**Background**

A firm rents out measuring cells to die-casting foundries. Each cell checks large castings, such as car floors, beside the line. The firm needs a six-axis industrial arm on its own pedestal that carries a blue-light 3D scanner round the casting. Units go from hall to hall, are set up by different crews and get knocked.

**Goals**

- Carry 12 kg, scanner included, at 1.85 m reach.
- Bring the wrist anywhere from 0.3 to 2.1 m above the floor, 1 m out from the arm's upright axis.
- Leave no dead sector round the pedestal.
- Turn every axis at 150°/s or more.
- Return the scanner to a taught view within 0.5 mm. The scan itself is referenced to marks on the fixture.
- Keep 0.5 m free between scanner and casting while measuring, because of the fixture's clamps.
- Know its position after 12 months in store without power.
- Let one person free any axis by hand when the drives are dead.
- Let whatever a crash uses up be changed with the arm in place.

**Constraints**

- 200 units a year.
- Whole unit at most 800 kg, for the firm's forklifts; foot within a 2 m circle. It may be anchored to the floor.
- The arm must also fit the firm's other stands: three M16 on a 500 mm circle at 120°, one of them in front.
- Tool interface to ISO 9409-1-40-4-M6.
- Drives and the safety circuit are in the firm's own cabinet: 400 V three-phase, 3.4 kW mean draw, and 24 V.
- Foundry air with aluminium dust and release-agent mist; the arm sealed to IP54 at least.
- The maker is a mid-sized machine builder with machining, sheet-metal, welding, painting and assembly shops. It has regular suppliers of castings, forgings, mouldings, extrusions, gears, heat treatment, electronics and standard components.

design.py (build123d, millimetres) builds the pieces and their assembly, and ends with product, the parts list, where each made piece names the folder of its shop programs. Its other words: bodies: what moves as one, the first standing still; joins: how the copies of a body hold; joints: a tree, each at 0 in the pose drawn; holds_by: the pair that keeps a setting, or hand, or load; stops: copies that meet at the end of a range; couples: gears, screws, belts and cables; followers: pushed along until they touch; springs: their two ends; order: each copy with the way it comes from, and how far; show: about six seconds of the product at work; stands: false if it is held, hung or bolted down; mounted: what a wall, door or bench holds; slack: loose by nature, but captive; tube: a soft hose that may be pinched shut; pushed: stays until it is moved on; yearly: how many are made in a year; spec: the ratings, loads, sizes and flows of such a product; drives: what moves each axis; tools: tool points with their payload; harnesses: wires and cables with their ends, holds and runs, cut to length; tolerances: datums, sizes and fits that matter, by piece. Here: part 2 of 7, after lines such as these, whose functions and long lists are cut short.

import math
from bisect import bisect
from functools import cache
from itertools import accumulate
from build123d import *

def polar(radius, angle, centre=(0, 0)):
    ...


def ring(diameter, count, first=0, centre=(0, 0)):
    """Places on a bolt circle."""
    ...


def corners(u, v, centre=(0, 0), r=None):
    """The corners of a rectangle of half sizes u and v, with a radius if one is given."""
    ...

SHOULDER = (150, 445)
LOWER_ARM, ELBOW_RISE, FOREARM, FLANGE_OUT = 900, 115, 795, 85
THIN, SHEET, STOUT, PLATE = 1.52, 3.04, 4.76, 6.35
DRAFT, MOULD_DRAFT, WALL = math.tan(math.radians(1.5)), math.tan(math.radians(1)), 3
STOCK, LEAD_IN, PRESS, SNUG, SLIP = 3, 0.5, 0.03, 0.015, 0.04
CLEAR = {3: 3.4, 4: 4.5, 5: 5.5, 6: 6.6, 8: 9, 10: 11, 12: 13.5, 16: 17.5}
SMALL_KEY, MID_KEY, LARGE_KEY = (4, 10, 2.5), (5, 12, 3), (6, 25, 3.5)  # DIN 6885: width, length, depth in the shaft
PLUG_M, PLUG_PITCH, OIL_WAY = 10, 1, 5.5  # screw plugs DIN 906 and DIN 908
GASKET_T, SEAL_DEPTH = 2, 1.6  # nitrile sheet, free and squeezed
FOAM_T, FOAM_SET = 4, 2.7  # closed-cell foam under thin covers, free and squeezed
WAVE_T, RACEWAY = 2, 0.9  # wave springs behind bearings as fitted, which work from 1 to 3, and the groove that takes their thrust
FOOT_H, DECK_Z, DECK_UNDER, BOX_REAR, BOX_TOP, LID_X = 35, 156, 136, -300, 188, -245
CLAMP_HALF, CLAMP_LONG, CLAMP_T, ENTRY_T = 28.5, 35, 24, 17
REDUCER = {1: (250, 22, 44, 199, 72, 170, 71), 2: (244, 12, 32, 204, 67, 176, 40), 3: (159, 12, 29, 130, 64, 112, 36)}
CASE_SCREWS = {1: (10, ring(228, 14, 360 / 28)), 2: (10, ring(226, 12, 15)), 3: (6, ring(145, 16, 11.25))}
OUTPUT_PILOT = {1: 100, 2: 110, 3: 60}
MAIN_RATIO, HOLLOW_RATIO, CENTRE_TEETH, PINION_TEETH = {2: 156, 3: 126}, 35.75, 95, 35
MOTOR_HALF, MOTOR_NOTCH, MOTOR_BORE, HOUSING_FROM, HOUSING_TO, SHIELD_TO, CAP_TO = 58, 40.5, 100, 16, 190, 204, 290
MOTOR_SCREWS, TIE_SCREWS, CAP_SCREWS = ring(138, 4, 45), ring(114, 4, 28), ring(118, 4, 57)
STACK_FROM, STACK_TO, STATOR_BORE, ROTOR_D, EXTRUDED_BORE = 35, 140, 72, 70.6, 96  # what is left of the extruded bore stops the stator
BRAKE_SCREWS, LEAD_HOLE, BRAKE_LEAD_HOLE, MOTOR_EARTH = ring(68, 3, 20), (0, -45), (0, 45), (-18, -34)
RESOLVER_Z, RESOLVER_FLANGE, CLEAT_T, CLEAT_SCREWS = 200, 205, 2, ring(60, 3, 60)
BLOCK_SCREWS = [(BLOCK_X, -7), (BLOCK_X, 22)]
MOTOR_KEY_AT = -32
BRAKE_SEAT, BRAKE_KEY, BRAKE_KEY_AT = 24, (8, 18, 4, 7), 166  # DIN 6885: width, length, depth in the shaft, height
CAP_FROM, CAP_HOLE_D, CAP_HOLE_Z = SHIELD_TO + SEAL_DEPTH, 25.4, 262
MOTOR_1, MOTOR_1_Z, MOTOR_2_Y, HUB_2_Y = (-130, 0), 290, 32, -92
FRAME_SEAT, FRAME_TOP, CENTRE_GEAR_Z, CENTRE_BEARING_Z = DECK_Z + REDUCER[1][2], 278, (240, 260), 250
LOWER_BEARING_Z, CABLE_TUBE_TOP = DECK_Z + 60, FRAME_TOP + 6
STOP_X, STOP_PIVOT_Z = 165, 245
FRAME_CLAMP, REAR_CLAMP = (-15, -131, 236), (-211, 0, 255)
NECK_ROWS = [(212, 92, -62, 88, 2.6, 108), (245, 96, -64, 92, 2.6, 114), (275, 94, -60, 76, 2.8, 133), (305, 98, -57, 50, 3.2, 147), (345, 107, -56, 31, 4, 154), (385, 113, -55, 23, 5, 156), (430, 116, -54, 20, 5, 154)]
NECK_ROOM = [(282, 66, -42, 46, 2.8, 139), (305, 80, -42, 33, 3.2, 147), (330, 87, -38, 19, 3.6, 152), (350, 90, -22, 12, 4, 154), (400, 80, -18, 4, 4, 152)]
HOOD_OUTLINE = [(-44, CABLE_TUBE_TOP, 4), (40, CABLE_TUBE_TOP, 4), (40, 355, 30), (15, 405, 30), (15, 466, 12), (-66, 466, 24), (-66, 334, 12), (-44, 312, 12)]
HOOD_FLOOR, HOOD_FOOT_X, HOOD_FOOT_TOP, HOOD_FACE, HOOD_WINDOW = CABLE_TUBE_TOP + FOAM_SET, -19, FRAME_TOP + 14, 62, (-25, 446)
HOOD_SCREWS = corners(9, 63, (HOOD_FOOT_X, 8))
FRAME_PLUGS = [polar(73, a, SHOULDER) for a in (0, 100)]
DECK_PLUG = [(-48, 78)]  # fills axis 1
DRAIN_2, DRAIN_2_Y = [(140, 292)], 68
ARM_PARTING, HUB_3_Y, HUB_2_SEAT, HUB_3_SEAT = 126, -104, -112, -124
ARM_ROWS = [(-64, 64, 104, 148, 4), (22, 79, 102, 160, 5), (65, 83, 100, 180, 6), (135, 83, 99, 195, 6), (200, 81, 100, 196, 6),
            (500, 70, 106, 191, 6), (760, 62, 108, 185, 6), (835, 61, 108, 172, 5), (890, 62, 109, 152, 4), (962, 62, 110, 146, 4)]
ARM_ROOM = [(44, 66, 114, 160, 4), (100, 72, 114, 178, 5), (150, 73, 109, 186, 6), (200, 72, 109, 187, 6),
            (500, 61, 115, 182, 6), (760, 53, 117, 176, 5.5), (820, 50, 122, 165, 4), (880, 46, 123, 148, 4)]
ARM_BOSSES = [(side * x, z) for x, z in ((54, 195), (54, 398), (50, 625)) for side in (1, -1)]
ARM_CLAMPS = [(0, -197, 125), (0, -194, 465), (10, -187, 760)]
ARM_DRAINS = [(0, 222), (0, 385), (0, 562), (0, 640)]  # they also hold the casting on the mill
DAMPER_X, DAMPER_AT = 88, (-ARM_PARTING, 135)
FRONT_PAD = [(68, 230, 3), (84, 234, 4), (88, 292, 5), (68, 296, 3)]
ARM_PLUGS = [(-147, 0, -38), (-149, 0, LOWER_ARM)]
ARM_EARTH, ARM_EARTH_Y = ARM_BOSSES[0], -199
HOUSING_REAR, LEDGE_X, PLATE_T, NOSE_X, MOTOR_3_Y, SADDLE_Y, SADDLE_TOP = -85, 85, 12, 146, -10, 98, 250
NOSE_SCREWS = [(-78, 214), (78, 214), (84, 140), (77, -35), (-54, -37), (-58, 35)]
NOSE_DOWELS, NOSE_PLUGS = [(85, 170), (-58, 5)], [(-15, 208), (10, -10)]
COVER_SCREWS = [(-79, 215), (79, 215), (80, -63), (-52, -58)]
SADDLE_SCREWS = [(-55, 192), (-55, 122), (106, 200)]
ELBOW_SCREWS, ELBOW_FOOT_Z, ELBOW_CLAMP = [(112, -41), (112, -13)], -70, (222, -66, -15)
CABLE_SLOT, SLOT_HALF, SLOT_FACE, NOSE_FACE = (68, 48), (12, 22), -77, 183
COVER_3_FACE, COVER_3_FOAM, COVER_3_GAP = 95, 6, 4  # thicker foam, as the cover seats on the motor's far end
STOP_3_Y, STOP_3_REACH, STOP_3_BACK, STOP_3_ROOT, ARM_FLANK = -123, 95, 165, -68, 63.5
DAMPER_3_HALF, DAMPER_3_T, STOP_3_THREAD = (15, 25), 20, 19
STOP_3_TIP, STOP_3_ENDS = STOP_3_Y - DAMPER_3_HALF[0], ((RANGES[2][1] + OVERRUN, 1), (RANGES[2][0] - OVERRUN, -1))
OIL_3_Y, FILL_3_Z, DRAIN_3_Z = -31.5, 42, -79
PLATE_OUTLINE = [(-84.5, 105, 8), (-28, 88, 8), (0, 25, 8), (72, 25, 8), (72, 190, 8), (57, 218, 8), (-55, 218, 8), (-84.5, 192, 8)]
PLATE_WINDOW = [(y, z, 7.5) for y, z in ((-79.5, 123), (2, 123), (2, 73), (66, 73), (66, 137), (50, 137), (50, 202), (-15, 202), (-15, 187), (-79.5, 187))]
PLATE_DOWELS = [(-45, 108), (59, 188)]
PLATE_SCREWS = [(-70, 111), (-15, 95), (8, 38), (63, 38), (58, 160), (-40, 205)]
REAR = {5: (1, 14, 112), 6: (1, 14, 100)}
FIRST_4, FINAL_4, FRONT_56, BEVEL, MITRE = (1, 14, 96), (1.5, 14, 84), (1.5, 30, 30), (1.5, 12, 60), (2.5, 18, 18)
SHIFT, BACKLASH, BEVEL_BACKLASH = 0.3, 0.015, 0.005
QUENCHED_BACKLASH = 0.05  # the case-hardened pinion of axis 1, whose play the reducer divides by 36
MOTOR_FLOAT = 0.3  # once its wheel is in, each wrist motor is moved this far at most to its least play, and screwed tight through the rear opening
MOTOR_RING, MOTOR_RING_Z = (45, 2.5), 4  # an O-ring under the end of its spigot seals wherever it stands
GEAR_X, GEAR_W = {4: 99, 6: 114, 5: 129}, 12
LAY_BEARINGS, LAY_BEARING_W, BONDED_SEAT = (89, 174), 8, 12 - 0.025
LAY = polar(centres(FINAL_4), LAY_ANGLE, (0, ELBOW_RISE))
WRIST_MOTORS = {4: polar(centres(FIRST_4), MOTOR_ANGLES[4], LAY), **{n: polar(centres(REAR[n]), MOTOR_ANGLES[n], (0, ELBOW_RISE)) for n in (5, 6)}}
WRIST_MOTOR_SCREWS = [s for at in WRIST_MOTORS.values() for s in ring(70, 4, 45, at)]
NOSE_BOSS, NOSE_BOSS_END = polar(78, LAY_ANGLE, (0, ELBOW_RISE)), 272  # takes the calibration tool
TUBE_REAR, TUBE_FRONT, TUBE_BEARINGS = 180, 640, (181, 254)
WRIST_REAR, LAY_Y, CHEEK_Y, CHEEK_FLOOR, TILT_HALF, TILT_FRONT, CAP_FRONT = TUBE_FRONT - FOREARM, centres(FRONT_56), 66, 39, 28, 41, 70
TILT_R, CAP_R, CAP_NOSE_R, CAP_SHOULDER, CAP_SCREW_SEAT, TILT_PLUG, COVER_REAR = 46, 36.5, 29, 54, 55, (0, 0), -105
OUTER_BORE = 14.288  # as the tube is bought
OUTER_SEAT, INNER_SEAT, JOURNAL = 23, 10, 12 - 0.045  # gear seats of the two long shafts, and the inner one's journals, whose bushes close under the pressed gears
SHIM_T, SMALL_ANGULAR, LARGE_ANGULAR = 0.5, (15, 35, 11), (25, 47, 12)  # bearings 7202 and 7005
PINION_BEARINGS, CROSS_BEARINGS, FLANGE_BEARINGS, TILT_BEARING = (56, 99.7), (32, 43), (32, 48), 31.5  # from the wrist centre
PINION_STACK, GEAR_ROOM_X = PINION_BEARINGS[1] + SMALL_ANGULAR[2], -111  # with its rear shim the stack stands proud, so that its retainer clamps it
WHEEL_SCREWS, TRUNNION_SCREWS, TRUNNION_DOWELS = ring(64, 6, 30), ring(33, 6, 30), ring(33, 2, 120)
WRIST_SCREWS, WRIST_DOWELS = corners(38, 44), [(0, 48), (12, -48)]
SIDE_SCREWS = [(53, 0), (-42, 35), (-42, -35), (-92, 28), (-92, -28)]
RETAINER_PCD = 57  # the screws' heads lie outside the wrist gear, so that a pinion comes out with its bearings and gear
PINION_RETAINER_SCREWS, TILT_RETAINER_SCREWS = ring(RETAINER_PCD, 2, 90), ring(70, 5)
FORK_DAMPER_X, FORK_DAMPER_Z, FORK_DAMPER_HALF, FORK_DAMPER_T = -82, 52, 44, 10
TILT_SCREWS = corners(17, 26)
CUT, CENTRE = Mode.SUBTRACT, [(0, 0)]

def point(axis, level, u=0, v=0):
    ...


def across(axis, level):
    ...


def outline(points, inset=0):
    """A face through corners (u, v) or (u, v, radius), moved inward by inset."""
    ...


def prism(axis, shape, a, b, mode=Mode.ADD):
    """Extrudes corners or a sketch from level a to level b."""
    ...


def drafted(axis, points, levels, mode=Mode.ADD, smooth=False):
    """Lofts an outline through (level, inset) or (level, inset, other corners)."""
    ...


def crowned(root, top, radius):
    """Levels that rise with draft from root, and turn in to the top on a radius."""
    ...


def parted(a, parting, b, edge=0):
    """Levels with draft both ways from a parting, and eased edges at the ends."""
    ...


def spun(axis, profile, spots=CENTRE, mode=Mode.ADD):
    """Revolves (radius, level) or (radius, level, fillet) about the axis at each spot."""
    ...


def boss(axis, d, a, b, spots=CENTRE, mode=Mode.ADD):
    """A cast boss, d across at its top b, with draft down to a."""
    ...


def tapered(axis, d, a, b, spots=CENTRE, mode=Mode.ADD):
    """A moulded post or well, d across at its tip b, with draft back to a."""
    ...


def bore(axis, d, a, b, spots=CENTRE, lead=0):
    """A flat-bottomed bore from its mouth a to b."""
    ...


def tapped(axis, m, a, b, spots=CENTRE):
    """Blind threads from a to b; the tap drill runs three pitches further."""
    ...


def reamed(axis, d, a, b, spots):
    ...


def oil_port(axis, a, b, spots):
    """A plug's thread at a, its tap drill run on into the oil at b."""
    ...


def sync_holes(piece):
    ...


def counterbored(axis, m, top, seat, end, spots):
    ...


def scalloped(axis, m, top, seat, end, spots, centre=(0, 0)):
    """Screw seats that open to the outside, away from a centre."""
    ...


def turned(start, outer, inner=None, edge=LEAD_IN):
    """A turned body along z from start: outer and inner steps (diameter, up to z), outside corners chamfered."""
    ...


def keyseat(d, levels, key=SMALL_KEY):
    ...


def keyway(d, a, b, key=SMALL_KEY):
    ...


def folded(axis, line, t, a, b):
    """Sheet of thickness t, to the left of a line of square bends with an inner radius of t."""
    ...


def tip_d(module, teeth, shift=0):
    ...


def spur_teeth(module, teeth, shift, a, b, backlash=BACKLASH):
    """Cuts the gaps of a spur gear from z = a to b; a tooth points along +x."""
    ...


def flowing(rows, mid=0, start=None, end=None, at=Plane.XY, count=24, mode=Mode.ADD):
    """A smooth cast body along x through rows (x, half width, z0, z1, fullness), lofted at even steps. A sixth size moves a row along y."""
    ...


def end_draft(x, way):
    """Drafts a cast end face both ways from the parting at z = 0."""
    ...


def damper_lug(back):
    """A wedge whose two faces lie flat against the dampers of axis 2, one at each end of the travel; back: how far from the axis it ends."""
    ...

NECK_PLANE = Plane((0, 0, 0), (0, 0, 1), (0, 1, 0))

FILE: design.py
@cache
def frame_skin():
    with BuildPart() as skin:
        low = FRAME_SEAT - STOCK
        flowing(NECK_ROWS, at=NECK_PLANE)
        prism("X", [(0, 218), (100, 218 + 100 * DRAFT), (100, 205), (-100, 205), (-100, 218 + 100 * DRAFT)], 0, 230, CUT)
        spun("Z", [(0, low - 4), (128, low - 4), (128, 245, 30), (112, FRAME_TOP + 1, 18), (0, FRAME_TOP + 5)])
        spun("Z", [(0, 214), (66, 217, 22), (80, 262, 30), (80, MOTOR_1_Z + 6), (0, MOTOR_1_Z + 6)], [MOTOR_1])
        for ridge, way, front in ((low - 3, -1, 140), (MOTOR_1_Z + 5, 1, -40)):
            eaves = ridge - way * 135 * DRAFT
            prism("X", [(0, ridge), (135, eaves), (135, ridge + 5 * way), (-135, ridge + 5 * way), (-135, eaves)], -220, front, CUT)
        spun("Y", [(0, -63), (127, -63), (130, 0), (128, 24, 18), (86, 27, 4), (82, MOTOR_2_Y + STOCK), (0, MOTOR_2_Y + STOCK)], [SHOULDER])
        boss("Y", 26, 20, DRAIN_2_Y + STOCK, DRAIN_2)
        drafted("Y", None, [(y, abs(y) * DRAFT + edge, damper_lug(back)) for y, back, edge in ((0, 216, 0), (-90, 212, 0), (-140, 190, 0), (-143, 189, 2))])
        boss("Z", 18, SHOULDER[1] + 120, SHOULDER[1] + 143, [(SHOULDER[0] - 10, 0)])
        drafted("Y", [(-16, 477, 8), (110, 477, 8), (110, 560, 8), (-16, 560, 40)], parted(-16, 0, 8, 3))  # lifting eye
        drafted("Y", [(0, 480, 6), (52, 544, 8), (0, 544, 18)], [(-20, -0.6), (0, 0), (12, -0.4)], CUT)
        drafted("Y", corners(34, 38, (FRAME_CLAMP[0], FRAME_CLAMP[2]), 8), [(-100, 0), (FRAME_CLAMP[1] - STOCK, 2)])
        drafted("Y", corners(16, 35.5, (REAR_CLAMP[0] + 16 - STOCK, REAR_CLAMP[2] - 1), 4), parted(-12, 0, 12))
    return skin.part


@cache
def frame_room():
    with BuildPart() as room:
        spun("Z", [(0, 185), (96, 185), (96, 232), (102, 236), (102, 263, 4), (30, 266, 3), (30, 295), (0, 295)])
        spun("Z", [(0, 231), (43, 233, 4), (43, 305), (0, 305)], [MOTOR_1])
        spun("Y", [(0, -70), (99, -70), (97, -22, 4), (92, 7, 10), (46, 8, 3), (45, 42), (0, 42)], [SHOULDER])
        flowing(NECK_ROOM, at=NECK_PLANE, count=12)
        drafted("Y", corners(13, 36, (STOP_X, STOP_PIVOT_Z - 19), 6), parted(-22, 0, 22, 5))
        drafted("Y", corners(26, 30, (20, FRAME_TOP + 32), 5), parted(-53, 0, 8, 3))  # room for the cable hood
    return room.part


def make_frame():
    with BuildPart() as part:
        add(frame_skin())
        add(frame_room(), mode=CUT)
        bore("Z", 290, 185, FRAME_SEAT)
        bore("Z", REDUCER[1][3], FRAME_SEAT, 238, lead=LEAD_IN)
        tapped("Z", CASE_SCREWS[1][0], FRAME_SEAT, FRAME_SEAT + 20, CASE_SCREWS[1][1])
        for pad in (corners(28, 21, (-28, -57), 10), corners(24, 16, (HOOD_FOOT_X, 69), 10)):
            prism("Z", pad, FRAME_TOP, 300, CUT)
        bore("Z", 84, 255, FRAME_TOP - 11)
        bore("Z", 66, FRAME_TOP - 11, FRAME_TOP + 10, lead=LEAD_IN)
        tapped("Z", 5, FRAME_TOP, FRAME_TOP - 8, HOOD_SCREWS)
        bore("Z", 20, 300, FRAME_TOP, DECK_PLUG)
        bore("Z", PLUG_M, FRAME_TOP, CENTRE_GEAR_Z[1], DECK_PLUG)
        bore("Z", 170, 305, MOTOR_1_Z, [MOTOR_1])
        bore("Z", MOTOR_BORE, MOTOR_1_Z, MOTOR_1_Z - 7, [MOTOR_1], LEAD_IN)
        tapped("Z", 8, MOTOR_1_Z, MOTOR_1_Z - 16, [(MOTOR_1[0] + x, y) for x, y in MOTOR_SCREWS])
        seat = HUB_2_Y + REDUCER[2][2]
        bore("Y", 256, -140, seat, [SHOULDER])
        bore("Y", REDUCER[2][3], seat, seat + 38, [SHOULDER], LEAD_IN)
        tapped("Y", CASE_SCREWS[2][0], seat, seat + 22, [(SHOULDER[0] + x, SHOULDER[1] + z) for x, z in CASE_SCREWS[2][1]])
        bore("Y", 180, 45, MOTOR_2_Y, [SHOULDER])
        bore("Y", MOTOR_BORE, MOTOR_2_Y, 5, [SHOULDER], LEAD_IN)
        tapped("Y", 8, MOTOR_2_Y, MOTOR_2_Y - 16, [(SHOULDER[0] + x, SHOULDER[1] + z) for x, z in MOTOR_SCREWS])
        bore("Y", PLUG_M, MOTOR_2_Y, 0, FRAME_PLUGS)
        bore("Y", 34, 90, DRAIN_2_Y, DRAIN_2)
        oil_port("Y", DRAIN_2_Y, 30, DRAIN_2)
        prism("Z", corners(16.5, 26, (STOP_X, 0), 10), 210, STOP_PIVOT_Z + 20, CUT)
        bore("X", 20, 230, 200, [(0, STOP_PIVOT_Z)])
        reamed("X", 12, 200, 136, [(0, STOP_PIVOT_Z)])
        prism("X", corners(30, 45, REAR_CLAMP[1:]), REAR_CLAMP[0], -220, CUT)
        tapped("X", 5, REAR_CLAMP[0], REAR_CLAMP[0] + 8, [(0, REAR_CLAMP[2] + side * CLAMP_HALF) for side in (1, -1)])
        prism("Y", corners(37, 41, FRAME_CLAMP[::2], 10), FRAME_CLAMP[1], -140, CUT)
        tapped("Y", 5, FRAME_CLAMP[1], FRAME_CLAMP[1] + 8, [(FRAME_CLAMP[0], FRAME_CLAMP[2] + side * CLAMP_HALF) for side in (1, -1)])
        sync_holes("frame")
    return part.part


def make_stop_pin():
    with BuildPart() as part:  # swings aside on its pivot, so that axis 1 reaches 180 degrees both ways; in a crash it bends, and is changed
        turned(-97, [(32, 14)], edge=1)
        bore("X", 12.2, 20, -20)
    return part.part


def make_cable_tube():
    with BuildPart() as part:  # carries the centre gear's upper bearing; with the lip seal at its foot, it keeps the harness out of the oil
        turned(DECK_Z + 4, [(65, CENTRE_BEARING_Z), (70, CENTRE_GEAR_Z[1]), (76, FRAME_TOP - 11), (66 + 3 * PRESS, CABLE_TUBE_TOP)], [(58, CABLE_TUBE_TOP)], 0.8)
    return part.part


@cache
def cable_hood_skin():
    with BuildPart() as skin:
        drafted("Y", HOOD_OUTLINE, parted(-44, 0, HOOD_FACE - 2, 4))
        drafted("Y", corners(37, 17, HOOD_WINDOW, 16), parted(0, 0, HOOD_FACE + STOCK))
        drafted("Y", corners(17.5, 10, (HOOD_FOOT_X, (FRAME_TOP + HOOD_FOOT_TOP) / 2), 3), parted(-63, 0, 79))
    return skin.part


@cache
def cable_hood_room():
    with BuildPart() as room:
        drafted("Y", [(x, max(z, HOOD_FLOOR), r) for x, z, r in HOOD_OUTLINE], [(y, inset + 6) for y, inset in parted(-38, 0, HOOD_FACE - 8, 1.5)])
        spun("Z", corners(13, 22, (13, FRAME_TOP)))
        drafted("Y", corners(19, 9, HOOD_WINDOW, 8), parted(45, 45, HOOD_FACE + 20))
    return room.part


def make_cable_hood():
    with BuildPart() as part:  # closes the cable tube; the harness twists freely up to its cable entry
        add(cable_hood_skin())
        add(cable_hood_room(), mode=CUT)
        prism("Z", corners(60, 90), FRAME_TOP, FRAME_TOP - 10, CUT)
        prism("Z", corners(60, 54, (0, 8)), HOOD_FLOOR, FRAME_TOP, CUT)
        bore("Z", 58, HOOD_FLOOR, HOOD_FLOOR + 10, lead=LEAD_IN)
        for root, tip in ((-47, -70), (63, 85)):
            prism("Y", corners(30, 5, (HOOD_FOOT_X, HOOD_FOOT_TOP + 5)), root, tip, CUT)
        bore("Z", CLEAR[5], FRAME_TOP, HOOD_FOOT_TOP, HOOD_SCREWS)
        prism("Y", corners(50, 30, HOOD_WINDOW), HOOD_FACE, HOOD_FACE + 10, CUT)
        prism("Y", corners(*SLOT_HALF[::-1], HOOD_WINDOW, SLOT_HALF[0]), HOOD_FACE, HOOD_FACE - 12, CUT)
        bore("Y", 5, HOOD_FACE, HOOD_FACE - 12, ring(2 * CLAMP_HALF, 2, 0, HOOD_WINDOW))
    return part.part


def make_hood_gasket():
    with BuildPart() as part:  # self-adhesive; the cable tube's rim presses into it
        turned(0, [(72, FOAM_T)], [(58, FOAM_T)], 0)
    return part.part


# ======== Main motors
def motor_outline(ribbed=False):
    """The motor's square section, its corners relieved for the flange screws."""
    with BuildSketch() as plan:
        Rectangle(2 * MOTOR_HALF, 2 * MOTOR_HALF)
        with Locations(*corners(MOTOR_HALF, MOTOR_HALF)):
            RectangleRounded(2 * (MOTOR_HALF - MOTOR_NOTCH), 2 * (MOTOR_HALF - MOTOR_NOTCH), 8.5, mode=CUT)
        fillet([v for v in plan.vertices() if max(abs(v.X), abs(v.Y)) > MOTOR_HALF - 0.1], 2)
        if ribbed:
            with PolarLocations(MOTOR_HALF, 4), GridLocations(0, 9, 1, 8):
                Rectangle(5, 4, mode=CUT)
    return plan.sketch


@cache
def make_motor_housing():
    with BuildPart() as part:
        prism("Z", motor_outline(ribbed=True), HOUSING_FROM, HOUSING_TO)
        bore("Z", EXTRUDED_BORE, HOUSING_FROM, HOUSING_TO)
        for end, way, shoulder in ((HOUSING_FROM, 1, HOUSING_FROM + 6), (HOUSING_TO, -1, STACK_FROM)):
            bore("Z", MOTOR_BORE, end, shoulder, lead=LEAD_IN)
            tapped("Z", 4, end, end + way * 12, TIE_SCREWS)
    return part.part


@cache
def make_front_shield():
    with BuildPart() as part:
        prism("Z", corners(MOTOR_HALF, MOTOR_HALF, r=11), 0, HOUSING_FROM)
        turned(-5, [(MOTOR_BORE - SLIP, 20)])
        bore("Z", 52, 20, 4, lead=LEAD_IN)
        bore("Z", 40, -5, 2, lead=LEAD_IN)
        bore("Z", 36, 2, 4)
        bore("Z", CLEAR[8], 0, HOUSING_FROM, MOTOR_SCREWS)
        counterbored("Z", 4, 0, 5, HOUSING_FROM, TIE_SCREWS)
    return part.part


@cache
def make_rear_shield():
    with BuildPart() as part:
        prism("Z", motor_outline(), HOUSING_TO, SHIELD_TO)
        turned(HOUSING_TO - 4, [(MOTOR_BORE - SLIP, HOUSING_TO + 2)])
        bore("Z", 42, HOUSING_TO - 4, 198, lead=LEAD_IN)
        bore("Z", 52, SHIELD_TO, RESOLVER_Z, lead=LEAD_IN)
        tapped("Z", 3, SHIELD_TO, SHIELD_TO - 8, CLEAT_SCREWS)
        bore("Z", 37, 198, RESOLVER_Z)
        counterbored("Z", 4, SHIELD_TO, SHIELD_TO - 4.5, HOUSING_TO - 4, TIE_SCREWS + BRAKE_SCREWS)
        bore("Z", 4, SHIELD_TO, HOUSING_TO, CAP_SCREWS)
        tapped("Z", 4, SHIELD_TO, SHIELD_TO - 11, [MOTOR_EARTH])
        tapped("Z", 3, SHIELD_TO, SHIELD_TO - 8, BLOCK_SCREWS)
        bore("Z", 8.5, SHIELD_TO, HOUSING_TO - 4, [LEAD_HOLE, BRAKE_LEAD_HOLE])
    return part.part


@cache
def make_motor_shaft():
    with BuildPart() as part:
        turned(-50, [(22 + PRESS, -12), (25, 20), (32, STACK_FROM), (30 + PRESS, STACK_TO + 2), (27, 156), (BRAKE_SEAT + PRESS, 186), (20, 200), (12 + PRESS, 216)])
        keyseat(22, [MOTOR_KEY_AT], LARGE_KEY)
        keyseat(BRAKE_SEAT, [BRAKE_KEY_AT], BRAKE_KEY)
    return part.part


def octagon(wide, high, shift=0):
    """Through the corners wide and high of the first quadrant."""
    return [(shift + a * u, b * v, 8) for a, b, order in ((1, 1, 1), (-1, 1, -1), (-1, -1, 1), (1, -1, -1)) for u, v in [wide, high][::order]]


CAP_OUTLINE = [(a * u, b * v, r) for a, b, order in ((1, 1, 1), (-1, 1, -1), (-1, -1, 1), (1, -1, -1))
               for u, v, r in [(MOTOR_HALF, MOTOR_NOTCH, 7), (MOTOR_NOTCH, MOTOR_NOTCH, 8.5), (MOTOR_NOTCH, MOTOR_HALF, 7)][::order]]
CAP_LEAN = (CAP_TO - CAP_FROM) * MOULD_DRAFT


@cache
def motor_cap_skin():
    with BuildPart() as skin:
        drafted("Z", CAP_OUTLINE, [(CAP_FROM, 0), (CAP_TO - 3, CAP_LEAN), (CAP_TO, CAP_LEAN + 3)])
        spun("Z", [(0, CAP_TO - 2), (4.5, CAP_TO - 2), (6, CAP_TO), (0, CAP_TO)], CAP_SCREWS, CUT)
    return skin.part


@cache
def make_motor_cap():
    with BuildPart() as room:
        drafted("Z", CAP_OUTLINE, [(CAP_FROM, WALL), (CAP_TO - WALL - 1, CAP_LEAN + WALL), (CAP_TO - WALL, CAP_LEAN + WALL + 1)])
        tapered("Z", 11, CAP_TO, CAP_FROM, CAP_SCREWS, CUT)
    with BuildPart() as part:
        add(motor_cap_skin())
        add(room.part, mode=CUT)
        tapered("Z", 6.5, CAP_FROM, CAP_TO - 2 - WALL, CAP_SCREWS, CUT)
        bore("Z", CLEAR[4], CAP_TO, CAP_FROM, CAP_SCREWS)
        bore("Y", CAP_HOLE_D, 60, 50, [(0, CAP_HOLE_Z)])
    return part.part


@cache
def make_cap_gasket():
    with BuildPart() as part:  # squeezed by 20%
        with BuildSketch(mode=Mode.PRIVATE) as opening:
            add(outline(CAP_OUTLINE, 5))
            with Locations(*CAP_SCREWS):
                Circle(6, mode=CUT)
        with BuildSketch():
            add(outline(CAP_OUTLINE))
            add(opening.sketch, mode=CUT)
            with Locations(*CAP_SCREWS):
                Circle(CLEAR[4] / 2, mode=CUT)
        extrude(amount=GASKET_T)
    return part.part


def make_motor_pinion():
    with BuildPart() as part:
        turned(-50, [(tip_d(2, PINION_TEETH), -29), (38, -12)], [(22, -12)])
        spur_teeth(2, PINION_TEETH, 0, -50, -29, QUENCHED_BACKLASH)
        keyway(22, -50, -12, LARGE_KEY)
    return part.part


# ======== Lower arm
ARM_PLANE = Plane((0, 0, 0), (0, 0, 1), (0, -1, 0))
ARM_WINDOWS = [(corners(46, 19, (0, 70), 18), -150, -205), (corners(19, 105, (0, 305), 18), -170, -210),
               (corners(41, 17, (0, 859), 16), -140, -185), (corners(26, 62, (0, 600), 25), -130, -95)]


@cache
def lower_arm_skin():
    with BuildPart() as skin:
        flowing(ARM_ROWS, ARM_PARTING, (64, "z"), (62, "z"), ARM_PLANE, 60)
        spun("Y", [(0, HUB_2_Y + STOCK), (96.5, HUB_2_Y + STOCK), (97.5, -ARM_PARTING), (94.5, -ARM_PARTING - 3), (0, -ARM_PARTING - 3)])
        spun("Y", [(0, HUB_3_Y + STOCK), (64, HUB_3_Y + STOCK), (66, -ARM_PARTING), (65, -141, 6), (0, -143)], [(0, LOWER_ARM)])
        boss("Y", 22, -160, -201, ARM_BOSSES)
        for x, y, z in ARM_CLAMPS:
            drafted("Y", corners(CLAMP_LONG + 4, 15, (x, z), 8), [(-170, 0), (y - STOCK, 2)])
        for side in (1, -1):
            drafted("Y", corners(12, 30, (side * (DAMPER_X - 12), DAMPER_AT[1]), 5), parted(-148, -ARM_PARTING, -105))
        drafted("Y", FRONT_PAD, parted(-140, -ARM_PARTING, -112))
    return skin.part


@cache
def lower_arm_room():
    with BuildPart() as room:
        flowing(ARM_ROOM, 136, (30, "z"), (30, "z"), ARM_PLANE, 48)
        for window, inside, outside in ARM_WINDOWS:
            drafted("Y", window, [(inside, 0), (outside, abs(outside - inside) * DRAFT)])
    return room.part


def make_lower_arm():
    with BuildPart() as part:
        add(lower_arm_skin())
        add(lower_arm_room(), mode=CUT)
        for n, face, seat, height, d in ((2, HUB_2_Y, HUB_2_SEAT, 0, 210), (3, HUB_3_Y, HUB_3_SEAT + 3, LOWER_ARM, 150)):
            bore("Y", d, face + 10, face, [(0, height)])
            bore("Y", OUTPUT_PILOT[n], face, face - 5, [(0, height)], LEAD_IN)
            counterbored("Y", 10, -200, seat, face, [(x, height - z) for x, z in reducer_holes(n)])
        bore("Y", 28, -200, -ARM_PARTING + 1, [polar(76, angle) for angle in (22.5, 157.5)])
        bore("Y", CLEAR[6], -200, -90, ARM_DRAINS)
        for y, x, z in ARM_PLUGS:
            bore("Y", 20, -170, y + 6, [(x, z)])
            oil_port("Y", y + 6, y + 20, [(x, z)])
            bore("Y", OIL_WAY, y, -90, [(x, z)])
        tapped("Y", 8, -201, -191.5, ARM_BOSSES)
        bore("Y", 25, -205, ARM_EARTH_Y, [ARM_EARTH])
        for x, y, z in ARM_CLAMPS:
            prism("Y", corners(CLAMP_LONG + 9, 20, (x, z), 10), y, y - 10, CUT)
            bore("Y", 5, y, y + 25, [(x + side * CLAMP_HALF, z) for side in (1, -1)])
        for side in (1, -1):
            bore("X", 8, side * DAMPER_X, side * 55, [DAMPER_AT])
        sync_holes("lower_arm")
    return part.part


# ======== Arm housing
def housing_section(bottom, top=232, r=20):
    return [(95, bottom, r), (95, top, r + 18), (-95, top, r + 18), (-95, 99, 20), (-72, 76, 20), (-72, bottom, r)]


GEAR_ROOM = [(-87, 100, 10), (-46, 58, 12), (-36, -22, 10), (55, -22, 10), (87, 15, 10), (87, 75, 10), (75, 95, 10), (75, 192, 10), (59, 221, 10), (-57, 221, 10), (-87, 194, 10)]
MOTOR_ROOM = [(66, -68, 8), (88, -46, 8), (88, 198, 8), (62, 224, 8), (-62, 224, 8), (-88, 198, 8), (-88, 108, 8), (-62, 88, 8), (-7, 88, 8), (-7, -68, 8)]
MOTOR_3_WINDOW = corners(67, 62, (5, 0), 11)


def beside_arm(angle, side, along_arm, out=0):
    """A place on the stop lug's face, or out from it, with axis 3 at this angle."""
    return polar(side * (ARM_FLANK + DAMPER_3_T - out), angle, polar(along_arm, angle - 90))


def stop_lug():
    """The lug as cast, with stock on both faces."""
    front, rear = STOP_3_ENDS
    apex, end = (STOCK - ARM_FLANK - DAMPER_3_T) / math.tan(math.radians(front[0] - rear[0]) / 2), STOP_3_REACH + DAMPER_3_HALF[1] + 4
    return [(*beside_arm(*front, apex, STOCK), 3), (*beside_arm(*front, end, STOCK), 4), (*polar(STOP_3_BACK, (front[0] + rear[0]) / 2 + 90), 25), (*beside_arm(*rear, end, STOCK), 4)]


def damper_seats():
    """The middle of each face of the stop lug; z points at the lower arm, and y along it."""
    return [Plane(point("Y", STOP_3_Y, *beside_arm(angle, side, STOP_3_REACH)), (0, 1, 0), point("Y", 0, *polar(-side, angle))).location for angle, side in STOP_3_ENDS]


@cache
def arm_housing_skin():
    with BuildPart() as skin:
        drafted("X", housing_section(-78), [(HOUSING_REAR - STOCK, 0), (0, -3), (80, -1.5), (NOSE_X + STOCK, 0, housing_section(-55))])
        spun("Y", [(0, -81), (82, -78), (83, -16, 5), (0, -14)])
        for side in (1, -1):
            for x, z in SADDLE_SCREWS:
                drafted("X", corners(8, 14, (side * 95, z), 5), [(0, 0), (x + math.copysign(14, x), 2.4)])
        drafted("X", corners(30, 10, (-30, -66), 5), [(60, 0), (126, 2)])
        drafted("X", corners(12, 76, (COVER_3_FACE - 7.5, 0), 3), parted(-74, 0, 84))  # seat of the motor cover
        drafted("Y", stop_lug(), [(STOP_3_ROOT, -1), (STOP_3_TIP - STOCK, 1)])
        fillet(skin.edges(Select.NEW), 6)
    return skin.part


@cache
def arm_housing_room():
    with BuildPart() as room:
        drafted("X", MOTOR_ROOM, [(-95, 1.7), (0, 0), (75, 1.4), (78, 4)])
        boss("X", 14, 79, 71, PLATE_DOWELS, CUT)
        drafted("X", GEAR_ROOM, [(LEDGE_X + STOCK, 1.4), (155, 0)])
        drafted("X", PLATE_WINDOW, [(70, STOCK), (95, STOCK - 0.5)])
        spun("Y", [(0, -105), (62, -105), (61, -27, 6), (46, -26), (46, 80), (54, 82), (54, 108), (0, 108)])
    return room.part

def make_arm_housing():
    with BuildPart() as part:
        add(arm_housing_skin())
        add(arm_housing_room(), mode=CUT)
        for face, beyond in ((NOSE_X, 160), (HOUSING_REAR, -100)):
            prism("X", corners(120, 180, (0, 75)), face, beyond, CUT)
        prism("X", outline(PLATE_OUTLINE, -1), LEDGE_X, NOSE_X, CUT)
        prism("X", PLATE_WINDOW, LEDGE_X, 70, CUT)
        bore("X", 5, LEDGE_X, 70, PLATE_SCREWS)
        reamed("X", 6, LEDGE_X, LEDGE_X - 8, PLATE_DOWELS)
        tapped("X", 8, NOSE_X, NOSE_X - 18, NOSE_SCREWS)
        reamed("X", 6, NOSE_X, NOSE_X - 8, NOSE_DOWELS)
        tapped("X", 5, HOUSING_REAR, HOUSING_REAR + 11, COVER_SCREWS)
        seat = HUB_3_Y + REDUCER[3][2]
        bore("Y", 170, -110, seat)
        bore("Y", REDUCER[3][3], seat, seat + 38, lead=LEAD_IN)
        tapped("Y", CASE_SCREWS[3][0], seat, seat + 15, CASE_SCREWS[3][1])
        prism("Y", MOTOR_3_WINDOW, MOTOR_3_Y, 110, CUT)
        prism("Y", corners(84, 81, (5, 0), 10), COVER_3_FACE, 110, CUT)
        bore("Y", MOTOR_BORE, MOTOR_3_Y, -30, lead=LEAD_IN)
        tapped("Y", 8, MOTOR_3_Y, MOTOR_3_Y - 16, MOTOR_SCREWS)
        for side in (1, -1):
            prism("Y", [(-110, 95), (40, 95), (40, 150), (150, 150), (150, 235), (-110, 235)], side * SADDLE_Y, side * 110, CUT)
            bore("Y", 6, side * SADDLE_Y, side * 80, SADDLE_SCREWS[:2])
            tapped("Y", 6, side * SADDLE_Y, side * (SADDLE_Y - 11), SADDLE_SCREWS[2:])
        prism("Y", outline(stop_lug(), -5), STOP_3_TIP, STOP_3_TIP - 10, CUT)
        for stop in STOP_3_ENDS:
            prism("Y", [beside_arm(*stop, *spot) for spot in corners(DAMPER_3_HALF[1] + 12, 5, (STOP_3_REACH, 5))], STOP_3_Y + DAMPER_3_HALF[0] + 2, STOP_3_TIP, CUT)
        with Locations(*damper_seats()):
            tapped("Z", 8, 0, -STOP_3_THREAD)
        prism("Z", corners(*SLOT_HALF, CABLE_SLOT, SLOT_HALF[0]), -90, -45, CUT)
        prism("Z", corners(19, 39, CABLE_SLOT, 18), SLOT_FACE, -90, CUT)
        outer, inner = ring(2 * CLAMP_HALF, 2, 90, CABLE_SLOT)
        tapped("Z", 5, SLOT_FACE, SLOT_FACE + 10, [outer])
        bore("Z", 5, SLOT_FACE, -60, [inner])
        prism("Z", corners(30, 45, (128, -40), 10), ELBOW_FOOT_Z, -90, CUT)
        tapped("Z", 6, ELBOW_FOOT_Z, ELBOW_FOOT_Z + 13, ELBOW_SCREWS)
        oil_port("X", HOUSING_REAR, -30, [(OIL_3_Y, FILL_3_Z)])
        bore("Z", 20, -90, DRAIN_3_Z, [(0, OIL_3_Y)])
        oil_port("Z", DRAIN_3_Z, -52, [(0, OIL_3_Y)])
        sync_holes("arm_housing")
    return part.part


# The rear cover's dome: level, inset, bottom, top and corner radius
COVER_DOME = [(HOUSING_REAR + STOCK, 0, -78, 232, 20), (-92, 0.7, -75.5, 230.5, 21), (-102, 2.5, -68, 226, 26), (-112, 6, -46, 215, 33), (-121, 12, -14, 202, 40), (-127, 20, 8, 194, 44), (-130, 30, 16, 192, 46)]


@cache
def rear_cover_skin():
    with BuildPart() as skin:
        drafted("X", None, [(x, inset, housing_section(*sizes)) for x, inset, *sizes in COVER_DOME], smooth=True)
    return skin.part


def cover_section(bottom, top=232):
    """The corners stay full for the screws."""
    return [(y, z, 10) for y, z in ((57, bottom), (95, bottom + 38), (95, top - 40), (55, top), (-55, top), (-95, top - 40), (-95, 99), (-72, 76), (-72, bottom + 46), (-26, bottom))]


@cache
def rear_cover_room():
    with BuildPart() as room:
        drafted("X", cover_section(-78), [(-78, 5), (-91, 5.6), (-100, 7.5, cover_section(-67, 226)), (-109, 11, cover_section(-45, 216)), (-118, 17, cover_section(-12, 203)), (-124.5, 28, cover_section(4, 198))])
    return room.part


def make_rear_cover():
    with BuildPart() as part:
        add(rear_cover_skin())
        add(rear_cover_room(), mode=CUT)
        prism("X", corners(120, 180, (0, 75)), HOUSING_REAR - SEAL_DEPTH, -70, CUT)
        counterbored("X", 5, -140, HOUSING_REAR - 10, HOUSING_REAR, COVER_SCREWS)
    return part.part


def make_rear_gasket():
    with BuildPart() as part:  # squeezed by 20%
        prism("Z", housing_section(-78), 0, GASKET_T)
        prism("Z", outline(cover_section(-78), 5.5), 0, GASKET_T, CUT)
        bore("Z", CLEAR[5], 0, GASKET_T, COVER_SCREWS)
    return part.part


COVER_3_OUTLINE, COVER_3_SCREWS, COVER_3_SEAT = octagon((75, 57), (61, 71), 5), [(x, -z) for x, z in CAP_SCREWS], MOTOR_3_Y + SHIELD_TO


@cache
def motor_3_cover_skin():
    with BuildPart() as skin:
        drafted("Y", COVER_3_OUTLINE, [(COVER_3_FACE + COVER_3_GAP, 0), (236, 2.2), (250, 13)])
        tapered("Y", 8, 250, COVER_3_SEAT + WALL, COVER_3_SCREWS, CUT)
    return skin.part


def make_motor_3_cover():
    with BuildPart() as room:
        drafted("Y", COVER_3_OUTLINE, [(COVER_3_FACE + COVER_3_GAP, WALL), (235, 2.2 + WALL), (250 - WALL, 14.5)])
        tapered("Y", 12, 250, COVER_3_SEAT, COVER_3_SCREWS, CUT)
    with BuildPart() as part:
        add(motor_3_cover_skin())
        add(room.part, mode=CUT)
        bore("Y", CLEAR[4], COVER_3_SEAT, COVER_3_SEAT + WALL, COVER_3_SCREWS)
    return part.part


def make_motor_3_gasket():
    with BuildPart() as part:  # self-adhesive
        prism("Z", outline(COVER_3_OUTLINE, -1.5), 0, COVER_3_FOAM)
        prism("Z", outline(COVER_3_OUTLINE, WALL + 2), 0, COVER_3_FOAM, CUT)
    return part.part


def make_motor_plate():
    with BuildPart() as part:  # a plate of its own, as no cutter reaches so deep from the rear
        prism("Z", PLATE_OUTLINE, 0, PLATE_T)
        bore("Z", 50 + 2 * MOTOR_FLOAT, 0, MOTOR_RING_Z + 1, list(WRIST_MOTORS.values()), LEAD_IN)
        bore("Z", 26, 0, PLATE_T, list(WRIST_MOTORS.values()))
        bore("Z", 28, PLATE_T, 4, [LAY], LEAD_IN)
        bore("Z", 22, 4, 3, [LAY])
        bore("Z", 5, 0, PLATE_T, WRIST_MOTOR_SCREWS)
        counterbored("Z", 5, PLATE_T, 6, 0, PLATE_SCREWS)
        reamed("Z", 6, 0, 8.3, PLATE_DOWELS)  # blind, so that no pin can walk into the gears
    return part.part


def make_elbow_bracket():
    with BuildPart() as part:
        x, y, z = ELBOW_CLAMP
        folded("X", [(0, ELBOW_FOOT_Z), (y + STOUT, ELBOW_FOOT_Z), (y + STOUT, z + 14)], STOUT, 100, x + 37)
        prism("Z", [(99, -80), (x - 37, -80), (x - 37, -53, 3), (99, -53)], -80, 0, CUT)
        prism("Z", [(128, 1), (165, -28, 6), (260, -28), (260, 1)], -80, -60, CUT)
        bore("Z", CLEAR[6], -80, -60, ELBOW_SCREWS)
        bore("Y", CLEAR[5], -80, -55, [(x + side * CLAMP_HALF, z) for side in (1, -1)])
    return part.part


@cache
def nose_skin():
    with BuildPart() as skin:
        drafted("X", housing_section(-55), crowned(NOSE_X - STOCK, NOSE_FACE, 17))
        spun("X", [(0, 170), (82, 170), (81, 186, 8), (73, 240, 40), (71, 288), (0, 288)], [(0, ELBOW_RISE)])
        spun("X", [(0, 170), (23, 170), (21, 198, 6), (15, 204, 6), (13, NOSE_BOSS_END, 5), (0, NOSE_BOSS_END)], [NOSE_BOSS])
        drafted("X", corners(40, 15, NOSE_PLUGS[0], 13), crowned(175, NOSE_FACE + 6, 3))
    return skin.part


@cache
def nose_room():
    with BuildPart() as room:
        drafted("X", GEAR_ROOM, [(138, 0), (171, 1.2), (174, 4)])
        spun("X", [(0, 160), (51, 160), (51, 204), (60, 212), (58, 238), (50, 246), (49, 295), (0, 295)], [(0, ELBOW_RISE)])
    return room.part


def make_nose():
    with BuildPart() as part:
        axis = [(0, ELBOW_RISE)]
        add(nose_skin())
        add(nose_room(), mode=CUT)
        prism("X", corners(120, 180, (0, 75)), NOSE_X, 135, CUT)
        bore("X", 160, 295, 285, axis)
        bore("X", 116, 170, 176, axis)
        bore("X", 110, 176, TUBE_BEARINGS[0] + 16, axis, LEAD_IN)
        bore("X", 120, 285, 272, axis, LEAD_IN)
        bore("X", 110, 272, TUBE_BEARINGS[1], axis, LEAD_IN)
        floor = LAY_BEARINGS[1] + LAY_BEARING_W + WAVE_T
        bore("X", 28, 170, floor, [LAY])
        bore("X", 22, floor, floor + 2, [LAY])
        tapped("X", 6, NOSE_BOSS_END, NOSE_BOSS_END - 14, [NOSE_BOSS])
        tapped("X", 6, NOSE_FACE + 6, NOSE_FACE - 1, ring(60, 2, 0, NOSE_PLUGS[0]))
        scalloped("X", 8, 200, NOSE_X + 24, NOSE_X, NOSE_SCREWS[:2], (0, ELBOW_RISE + 20))
        counterbored("X", 8, 200, NOSE_X + 24, NOSE_X, NOSE_SCREWS[2:])
        reamed("X", 6, NOSE_X, NOSE_X + 9, NOSE_DOWELS)
        bore("X", 20, 200, NOSE_FACE - 1, NOSE_PLUGS)
        bore("X", PLUG_M, NOSE_FACE, 165, NOSE_PLUGS)
        sync_holes("nose")
    return part.part


# ======== Tube and its shafts
@cache
def tube_skin():
    with BuildPart() as skin:
        spun("X", [(0, TUBE_REAR - 5), (43, TUBE_REAR - STOCK), (43, 264, 3), (48, 268), (48, 283, 3), (68, 285), (68, 298, 8), (53, 322, 20), (46, 345), (0, 345)])
        flowing([(318, 50, -50, 50, 2), (440, 46, -46, 46, 2), (540, 47, -47, 47, 2), (580, 56, -52, 52, 2.3), (618, 78, -63, 63, 3), (TUBE_FRONT + STOCK + 2, 80, -64, 64, 3)])
        end_draft(TUBE_FRONT + STOCK + 1, 1)
    return skin.part


@cache
def tube_room():
    with BuildPart() as room:
        spun("X", [(0, 165), (20, 165), (20, 205), (32, 220), (32, 275), (40.5, 296), (40.5, 545), (38, 556), (38, 606, 6), (20, 620), (20, 650), (0, 650)])
        drafted("X", corners(63, 25, r=14), [(570, 0, corners(26, 20, r=14)), (614, 0), (622, 1)])
    return room.part


def make_tube():
    with BuildPart() as part:
        add(tube_skin())
        add(tube_room(), mode=CUT)
        spun("X", [(0, 165), (0, TUBE_REAR), (39.5, TUBE_REAR), (40, TUBE_REAR + 0.5), (40, 270), (44.5, 270), (45, 270.5), (45, 287), (75, 287), (75, 165)], mode=CUT)
        bore("X", 200, 650, TUBE_FRONT)
        bore("X", 47, TUBE_REAR, TUBE_REAR + 16, lead=LEAD_IN)
        bore("X", 47, TUBE_FRONT, TUBE_FRONT - 14, lead=LEAD_IN)
        tapped("X", 6, TUBE_REAR, TUBE_REAR + 12, WHEEL_SCREWS)
        for y, z in WRIST_SCREWS:
            prism("Z", corners(32, 35, (TUBE_FRONT - 48, math.copysign(60, y)), 5), z - math.copysign(7.5, z), 2 * z, CUT)
        bore("X", CLEAR[8], TUBE_FRONT - 16, TUBE_FRONT, WRIST_SCREWS)
        reamed("X", 6, TUBE_FRONT, TUBE_FRONT - 8, WRIST_DOWELS)
        sync_holes("tube")
    return part.part


def make_tube_wheel():
    with BuildPart() as part:  # a lip seal in its bore keeps the oil of axis 4 out of the tube
        module, _, teeth = FINAL_4
        turned(150, [(tip_d(module, teeth, -SHIFT), 170), (88, TUBE_REAR), (47 - SLIP, TUBE_REAR + 3.8)], [(47, 157), (41, TUBE_REAR + 3.8)])
        spur_teeth(module, teeth, -SHIFT, 150, 170)
        counterbored("Z", 6, 150, 160, TUBE_REAR, WHEEL_SCREWS)
    return part.part


def make_lay_shaft():
    with BuildPart() as part:  # its front bearing can't pass the tube wheel, so the shaft slides into it, wet with retaining compound
        module, teeth, _ = FINAL_4
        rear, front = LAY_BEARINGS
        turned(rear, [(12, rear + LAY_BEARING_W), (15 + PRESS, GEAR_X[4] + GEAR_W), (17.5, 149), (tip_d(module, teeth, SHIFT), 171), (16, front), (BONDED_SEAT, front + LAY_BEARING_W)])
        spur_teeth(module, teeth, SHIFT, 149, 171)
        keyseat(15, [GEAR_X[4] + GEAR_W / 2])
    return part.part


# Keyed spur gears: module, teeth, shift, bore, hub diameter, length
KEYED_GEARS = {"lay_wheel": (FIRST_4[0], FIRST_4[2], -SHIFT, 15, 0, GEAR_W), "wheel_5": (*REAR[5][::2], -SHIFT, OUTER_SEAT, 0, GEAR_W),
               "wheel_6": (*REAR[6][::2], -SHIFT, INNER_SEAT, 0, GEAR_W), "drive_gear_5": (*FRONT_56[:2], 0, OUTER_SEAT, 0, GEAR_W),
               "drive_gear_6": (*FRONT_56[:2], 0, INNER_SEAT, 22, 17), "wrist_gear": (*FRONT_56[::2], 0, 12, 22, 30)}


@cache
def keyed_gear(module, teeth, shift, d, hub, length):
    with BuildPart() as part:
        turned(0, [(tip_d(module, teeth, shift), GEAR_W)] + ([(hub, length)] if hub else []), [(d, length)], 0.3)
        spur_teeth(module, teeth, shift, 0, GEAR_W)
        keyway(d, 0, length)
    return part.part


def make_lay_wheel():
    return keyed_gear(*KEYED_GEARS["lay_wheel"])


def make_wheel_5():
    return keyed_gear(*KEYED_GEARS["wheel_5"])


def make_wheel_6():
    return keyed_gear(*KEYED_GEARS["wheel_6"])


def make_drive_gear_5():
    return keyed_gear(*KEYED_GEARS["drive_gear_5"])


def make_drive_gear_6():
    return keyed_gear(*KEYED_GEARS["drive_gear_6"])


def make_wrist_gear():
    return keyed_gear(*KEYED_GEARS["wrist_gear"])


def make_outer_shaft():
    with BuildPart() as part:  # drives axis 5; gears, bushes and seal are pressed to shoulders
        turned(126.5, [(OUTER_SEAT + PRESS, GEAR_X[5] + GEAR_W), (25 + SNUG, TUBE_REAR + 16), (28.575, TUBE_FRONT - 14), (25 + SNUG, 645), (OUTER_SEAT + PRESS, 657.5)],
               [(16, 141.5), (OUTER_BORE, 645.5), (16, 657.5)], 0.3)
        keyseat(OUTER_SEAT, [GEAR_X[5] + GEAR_W / 2, 651])
    return part.part


def make_inner_shaft():
    with BuildPart() as part:  # drives axis 6
        turned(GEAR_X[6] - 1, [(INNER_SEAT + SNUG, GEAR_X[6] + GEAR_W), (JOURNAL, 143), (12.7, 645), (JOURNAL, 658), (INNER_SEAT + SNUG, 676)], edge=0.3)
        keyseat(INNER_SEAT, [GEAR_X[6] + GEAR_W / 2, 668])
    return part.part


# ======== Wrist
def fork_gap(floor, half):
    return [(floor, -half, 4), (80, -half, 4), (80, half, 4), (floor, half, 4)]


@cache
def wrist_housing_skin():
    with BuildPart() as skin:
        flowing([(WRIST_REAR - STOCK - 2, 80, -64, 64, 3), (-125, 80, -63, 63, 3.4), (-70, 77, -58, 58, 5), (60, 77, -56, 56, 6)], end=(60, "y"), count=30)
        end_draft(WRIST_REAR - STOCK - 1, -1)
        drafted("Z", fork_gap(-50, 30), [(z, 0, fork_gap(floor, 30 + abs(z) / 35)) for z, floor in ((-70, -87), (-20, -56.5), (0, -50), (20, -56.5), (70, -87))], CUT)
        drafted("Z", corners(FORK_DAMPER_T / 2 + 3, FORK_DAMPER_HALF + 1.5, (FORK_DAMPER_X, 0), 2), [(FORK_DAMPER_Z, 0), (70, -0.6)], CUT)
        for side in (1, -1):
            drafted("Z", corners(14, 22, (-100, 0), 7), [(side * 70, 0), (side * 36, 5)], CUT)
    return skin.part


@cache
def wrist_housing_room():
    with BuildPart() as room:
        drafted("X", corners(67, 22, r=20), [(-175, 0), (GEAR_ROOM_X - STOCK, 1)])
        drafted("X", corners(21, 29, r=12), [(GEAR_ROOM_X - 10, 0, corners(20, 20, r=10)), (GEAR_ROOM_X + 1, 0, corners(20, 20, r=10)), (GEAR_ROOM_X + 8, 0), (-70, 1)])
        for side in (1, -1):
            spun("Y", [(0, 0), (23, 0), (23, side * (CHEEK_FLOOR + STOCK)), (43, side * (CHEEK_FLOOR + STOCK), 3), (43, side * 95), (0, side * 100)])
    return room.part


def gear_pocket(out=0):
    """Room for the wrist gears and the ears of their retainers, moved outward by out."""
    with BuildSketch() as plan:
        SlotCenterToCenter(2 * LAY_Y, 52 + 2 * out)
        with GridLocations(2 * LAY_Y, 0, 2, 1):
            SlotCenterToCenter(RETAINER_PCD, 13 + 2 * out, rotation=90)
    return plan.sketch


def make_wrist_housing():
    with BuildPart() as part:
        lays = [(LAY_Y, 0), (-LAY_Y, 0)]
        add(wrist_housing_skin())
        add(wrist_housing_room(), mode=CUT)
        bore("X", 200, -170, WRIST_REAR)
        prism("X", gear_pocket(), WRIST_REAR, GEAR_ROOM_X, CUT)
        prism("X", gear_pocket(4), WRIST_REAR, WRIST_REAR + SEAL_DEPTH, CUT)
        bore("X", SMALL_ANGULAR[1], GEAR_ROOM_X, SHIM_T - PINION_BEARINGS[0], lays, LEAD_IN)
        bore("X", 23, -PINION_BEARINGS[0], -31.5, lays)
        tapped("X", 4, GEAR_ROOM_X, GEAR_ROOM_X + 9, [(y + u, v) for y, _ in lays for u, v in PINION_RETAINER_SCREWS])
        tapped("X", 8, WRIST_REAR, WRIST_REAR + 16, WRIST_SCREWS)
        reamed("X", 6, WRIST_REAR, WRIST_REAR + 9, WRIST_DOWELS)
        for side in (1, -1):
            prism("Y", corners(90, 80, (COVER_REAR + 90, 0)), side * CHEEK_Y, side * 90, CUT)
            bore("Y", 93, side * CHEEK_Y, side * CHEEK_FLOOR)
            bore("Y", 58, side * CHEEK_FLOOR, side * 25, lead=LEAD_IN)
            tapped("Y", 4, side * CHEEK_Y, side * (CHEEK_Y - 8), SIDE_SCREWS)
            bore("Y", 4, side * CHEEK_FLOOR, side * 25, TILT_RETAINER_SCREWS)
        sync_holes("wrist_housing")
    return part.part


def make_wrist_seal():
    with BuildPart() as part:  # squeezed by 20%
        prism("Z", gear_pocket(3.5), 0, GASKET_T)
        prism("Z", gear_pocket(0.3), 0, GASKET_T, CUT)
    return part.part


def make_fork_damper():
    with BuildPart() as part:  # the tool's hub meets its saddle just past the range of axis 5
        half = FORK_DAMPER_HALF
        prism("Z", [(-half, 0), (half, 0), (half, 8, 3), (24, 10, 20), (0, 4.5, 40), (-24, 10, 20), (-half, 8, 3)], 0, FORK_DAMPER_T)
    return part.part


@cache
def side_cover_skin():
    with BuildPart() as skin:  # its crown carries on the cheek's section, so that only a seam shows
        plans = [(z, 0, [(COVER_REAR + 1 + (z + 2) * DRAFT, -half, 3), (front, -half, half - 1), (front, half, half - 1), (COVER_REAR + 1 + (z + 2) * DRAFT, half, 3)])
                 for z, half, front in ((-2, 51.5, 60.5), (1, 50.5, 60), (4, 47.5, 58.5), (7, 43, 55), (9.5, 37, 50), (11.5, 29, 43), (13, 20, 35))]
        drafted("Z", None, plans, smooth=True)
        prism("Z", corners(120, 70), 12.5, 15, CUT)
        drafted("Z", [(-98, -12, 8), (0, -26, 6), (0, 26, 6), (-98, 12, 8)], [(8, 0), (14, 1.5), (15.5, 4)])
        spun("Z", [(0, 8), (30, 8), (28, 20, 4), (0, 20)])
    return skin.part


@cache
def side_cover_room():
    with BuildPart() as room:
        spun("Z", [(0, -5), (43, -5), (42, 1.5, 3), (23, 6, 3), (22, 14, 3), (0, 14)])
    return room.part


@cache
def make_side_cover():
    with BuildPart() as part:
        add(side_cover_skin())
        add(side_cover_room(), mode=CUT)
        prism("Z", corners(120, 70), 0, -5, CUT)
        counterbored("Z", 4, 20, 4, 0, SIDE_SCREWS)
    return part.part


@cache
def make_lay_spacer():
    with BuildPart() as part:  # between the outer rings of a pinion's bearings
        turned(PINION_BEARINGS[0] + SMALL_ANGULAR[2], [(SMALL_ANGULAR[1] - 0.1, PINION_BEARINGS[1])], [(29, PINION_BEARINGS[1])])
    return part.part


@cache
def make_pinion_retainer():
    with BuildPart() as part:
        with BuildSketch() as plan:
            Circle(24)
            SlotCenterToCenter(RETAINER_PCD, 11.5, rotation=90)
            fillet([v for v in plan.vertices() if 20 < abs(v.Y) < 24], 1)
            Circle(15, mode=CUT)
        extrude(amount=STOUT)
        bore("Z", CLEAR[4], 0, STOUT, PINION_RETAINER_SCREWS)
    return part.part


@cache
def make_tilt_retainer():
    with BuildPart() as part:  # bears all round on a tilt bearing, through its shim; the bevel pinion runs in the notch
        turned(0, [(84, SHEET)], [(54, SHEET)], 0)
        prism("Z", corners(10, 13, (-42, 0), 2), 0, SHEET, CUT)
        bore("Z", CLEAR[4], 0, SHEET, TILT_RETAINER_SCREWS)
    return part.part


def make_tilt_body():
    with BuildPart() as part:
        tangent = math.degrees(math.atan2(CAP_R, TILT_FRONT) + math.acos(TILT_R / math.hypot(CAP_R, TILT_FRONT)))
        with BuildSketch(across("Y", TILT_HALF)):  # a drum that fills the fork and runs out into the cap
            Circle(TILT_R)
            Polygon((TILT_FRONT, -CAP_R), (TILT_FRONT, CAP_R), polar(TILT_R, tangent), polar(TILT_R, -tangent), align=None)
            with Locations((TILT_FRONT + 10, 0)):
                Rectangle(20, 2 * TILT_R, mode=CUT)
        extrude(amount=2 * TILT_HALF)
        bore("Y", 54, TILT_HALF, 20.5, lead=LEAD_IN)
        bore("Y", 49, 20.5, -20)
        bore("Y", 20, -TILT_HALF, -20, lead=LEAD_IN)
        bore("Y", 5, -TILT_HALF, -20, TRUNNION_SCREWS)
        bore("Y", 6, -TILT_HALF, -20, TRUNNION_DOWELS)
        bore("X", LARGE_ANGULAR[1], TILT_FRONT, 13, lead=LEAD_IN)
        tapped("X", 4, TILT_FRONT, TILT_FRONT - 12, TILT_SCREWS)
        bore("Z", 17, TILT_R + 1, TILT_R - 5, [TILT_PLUG])
        bore("Z", PLUG_M, TILT_R - 5, 10, [TILT_PLUG])
        sync_holes("tilt_body")
    return part.part
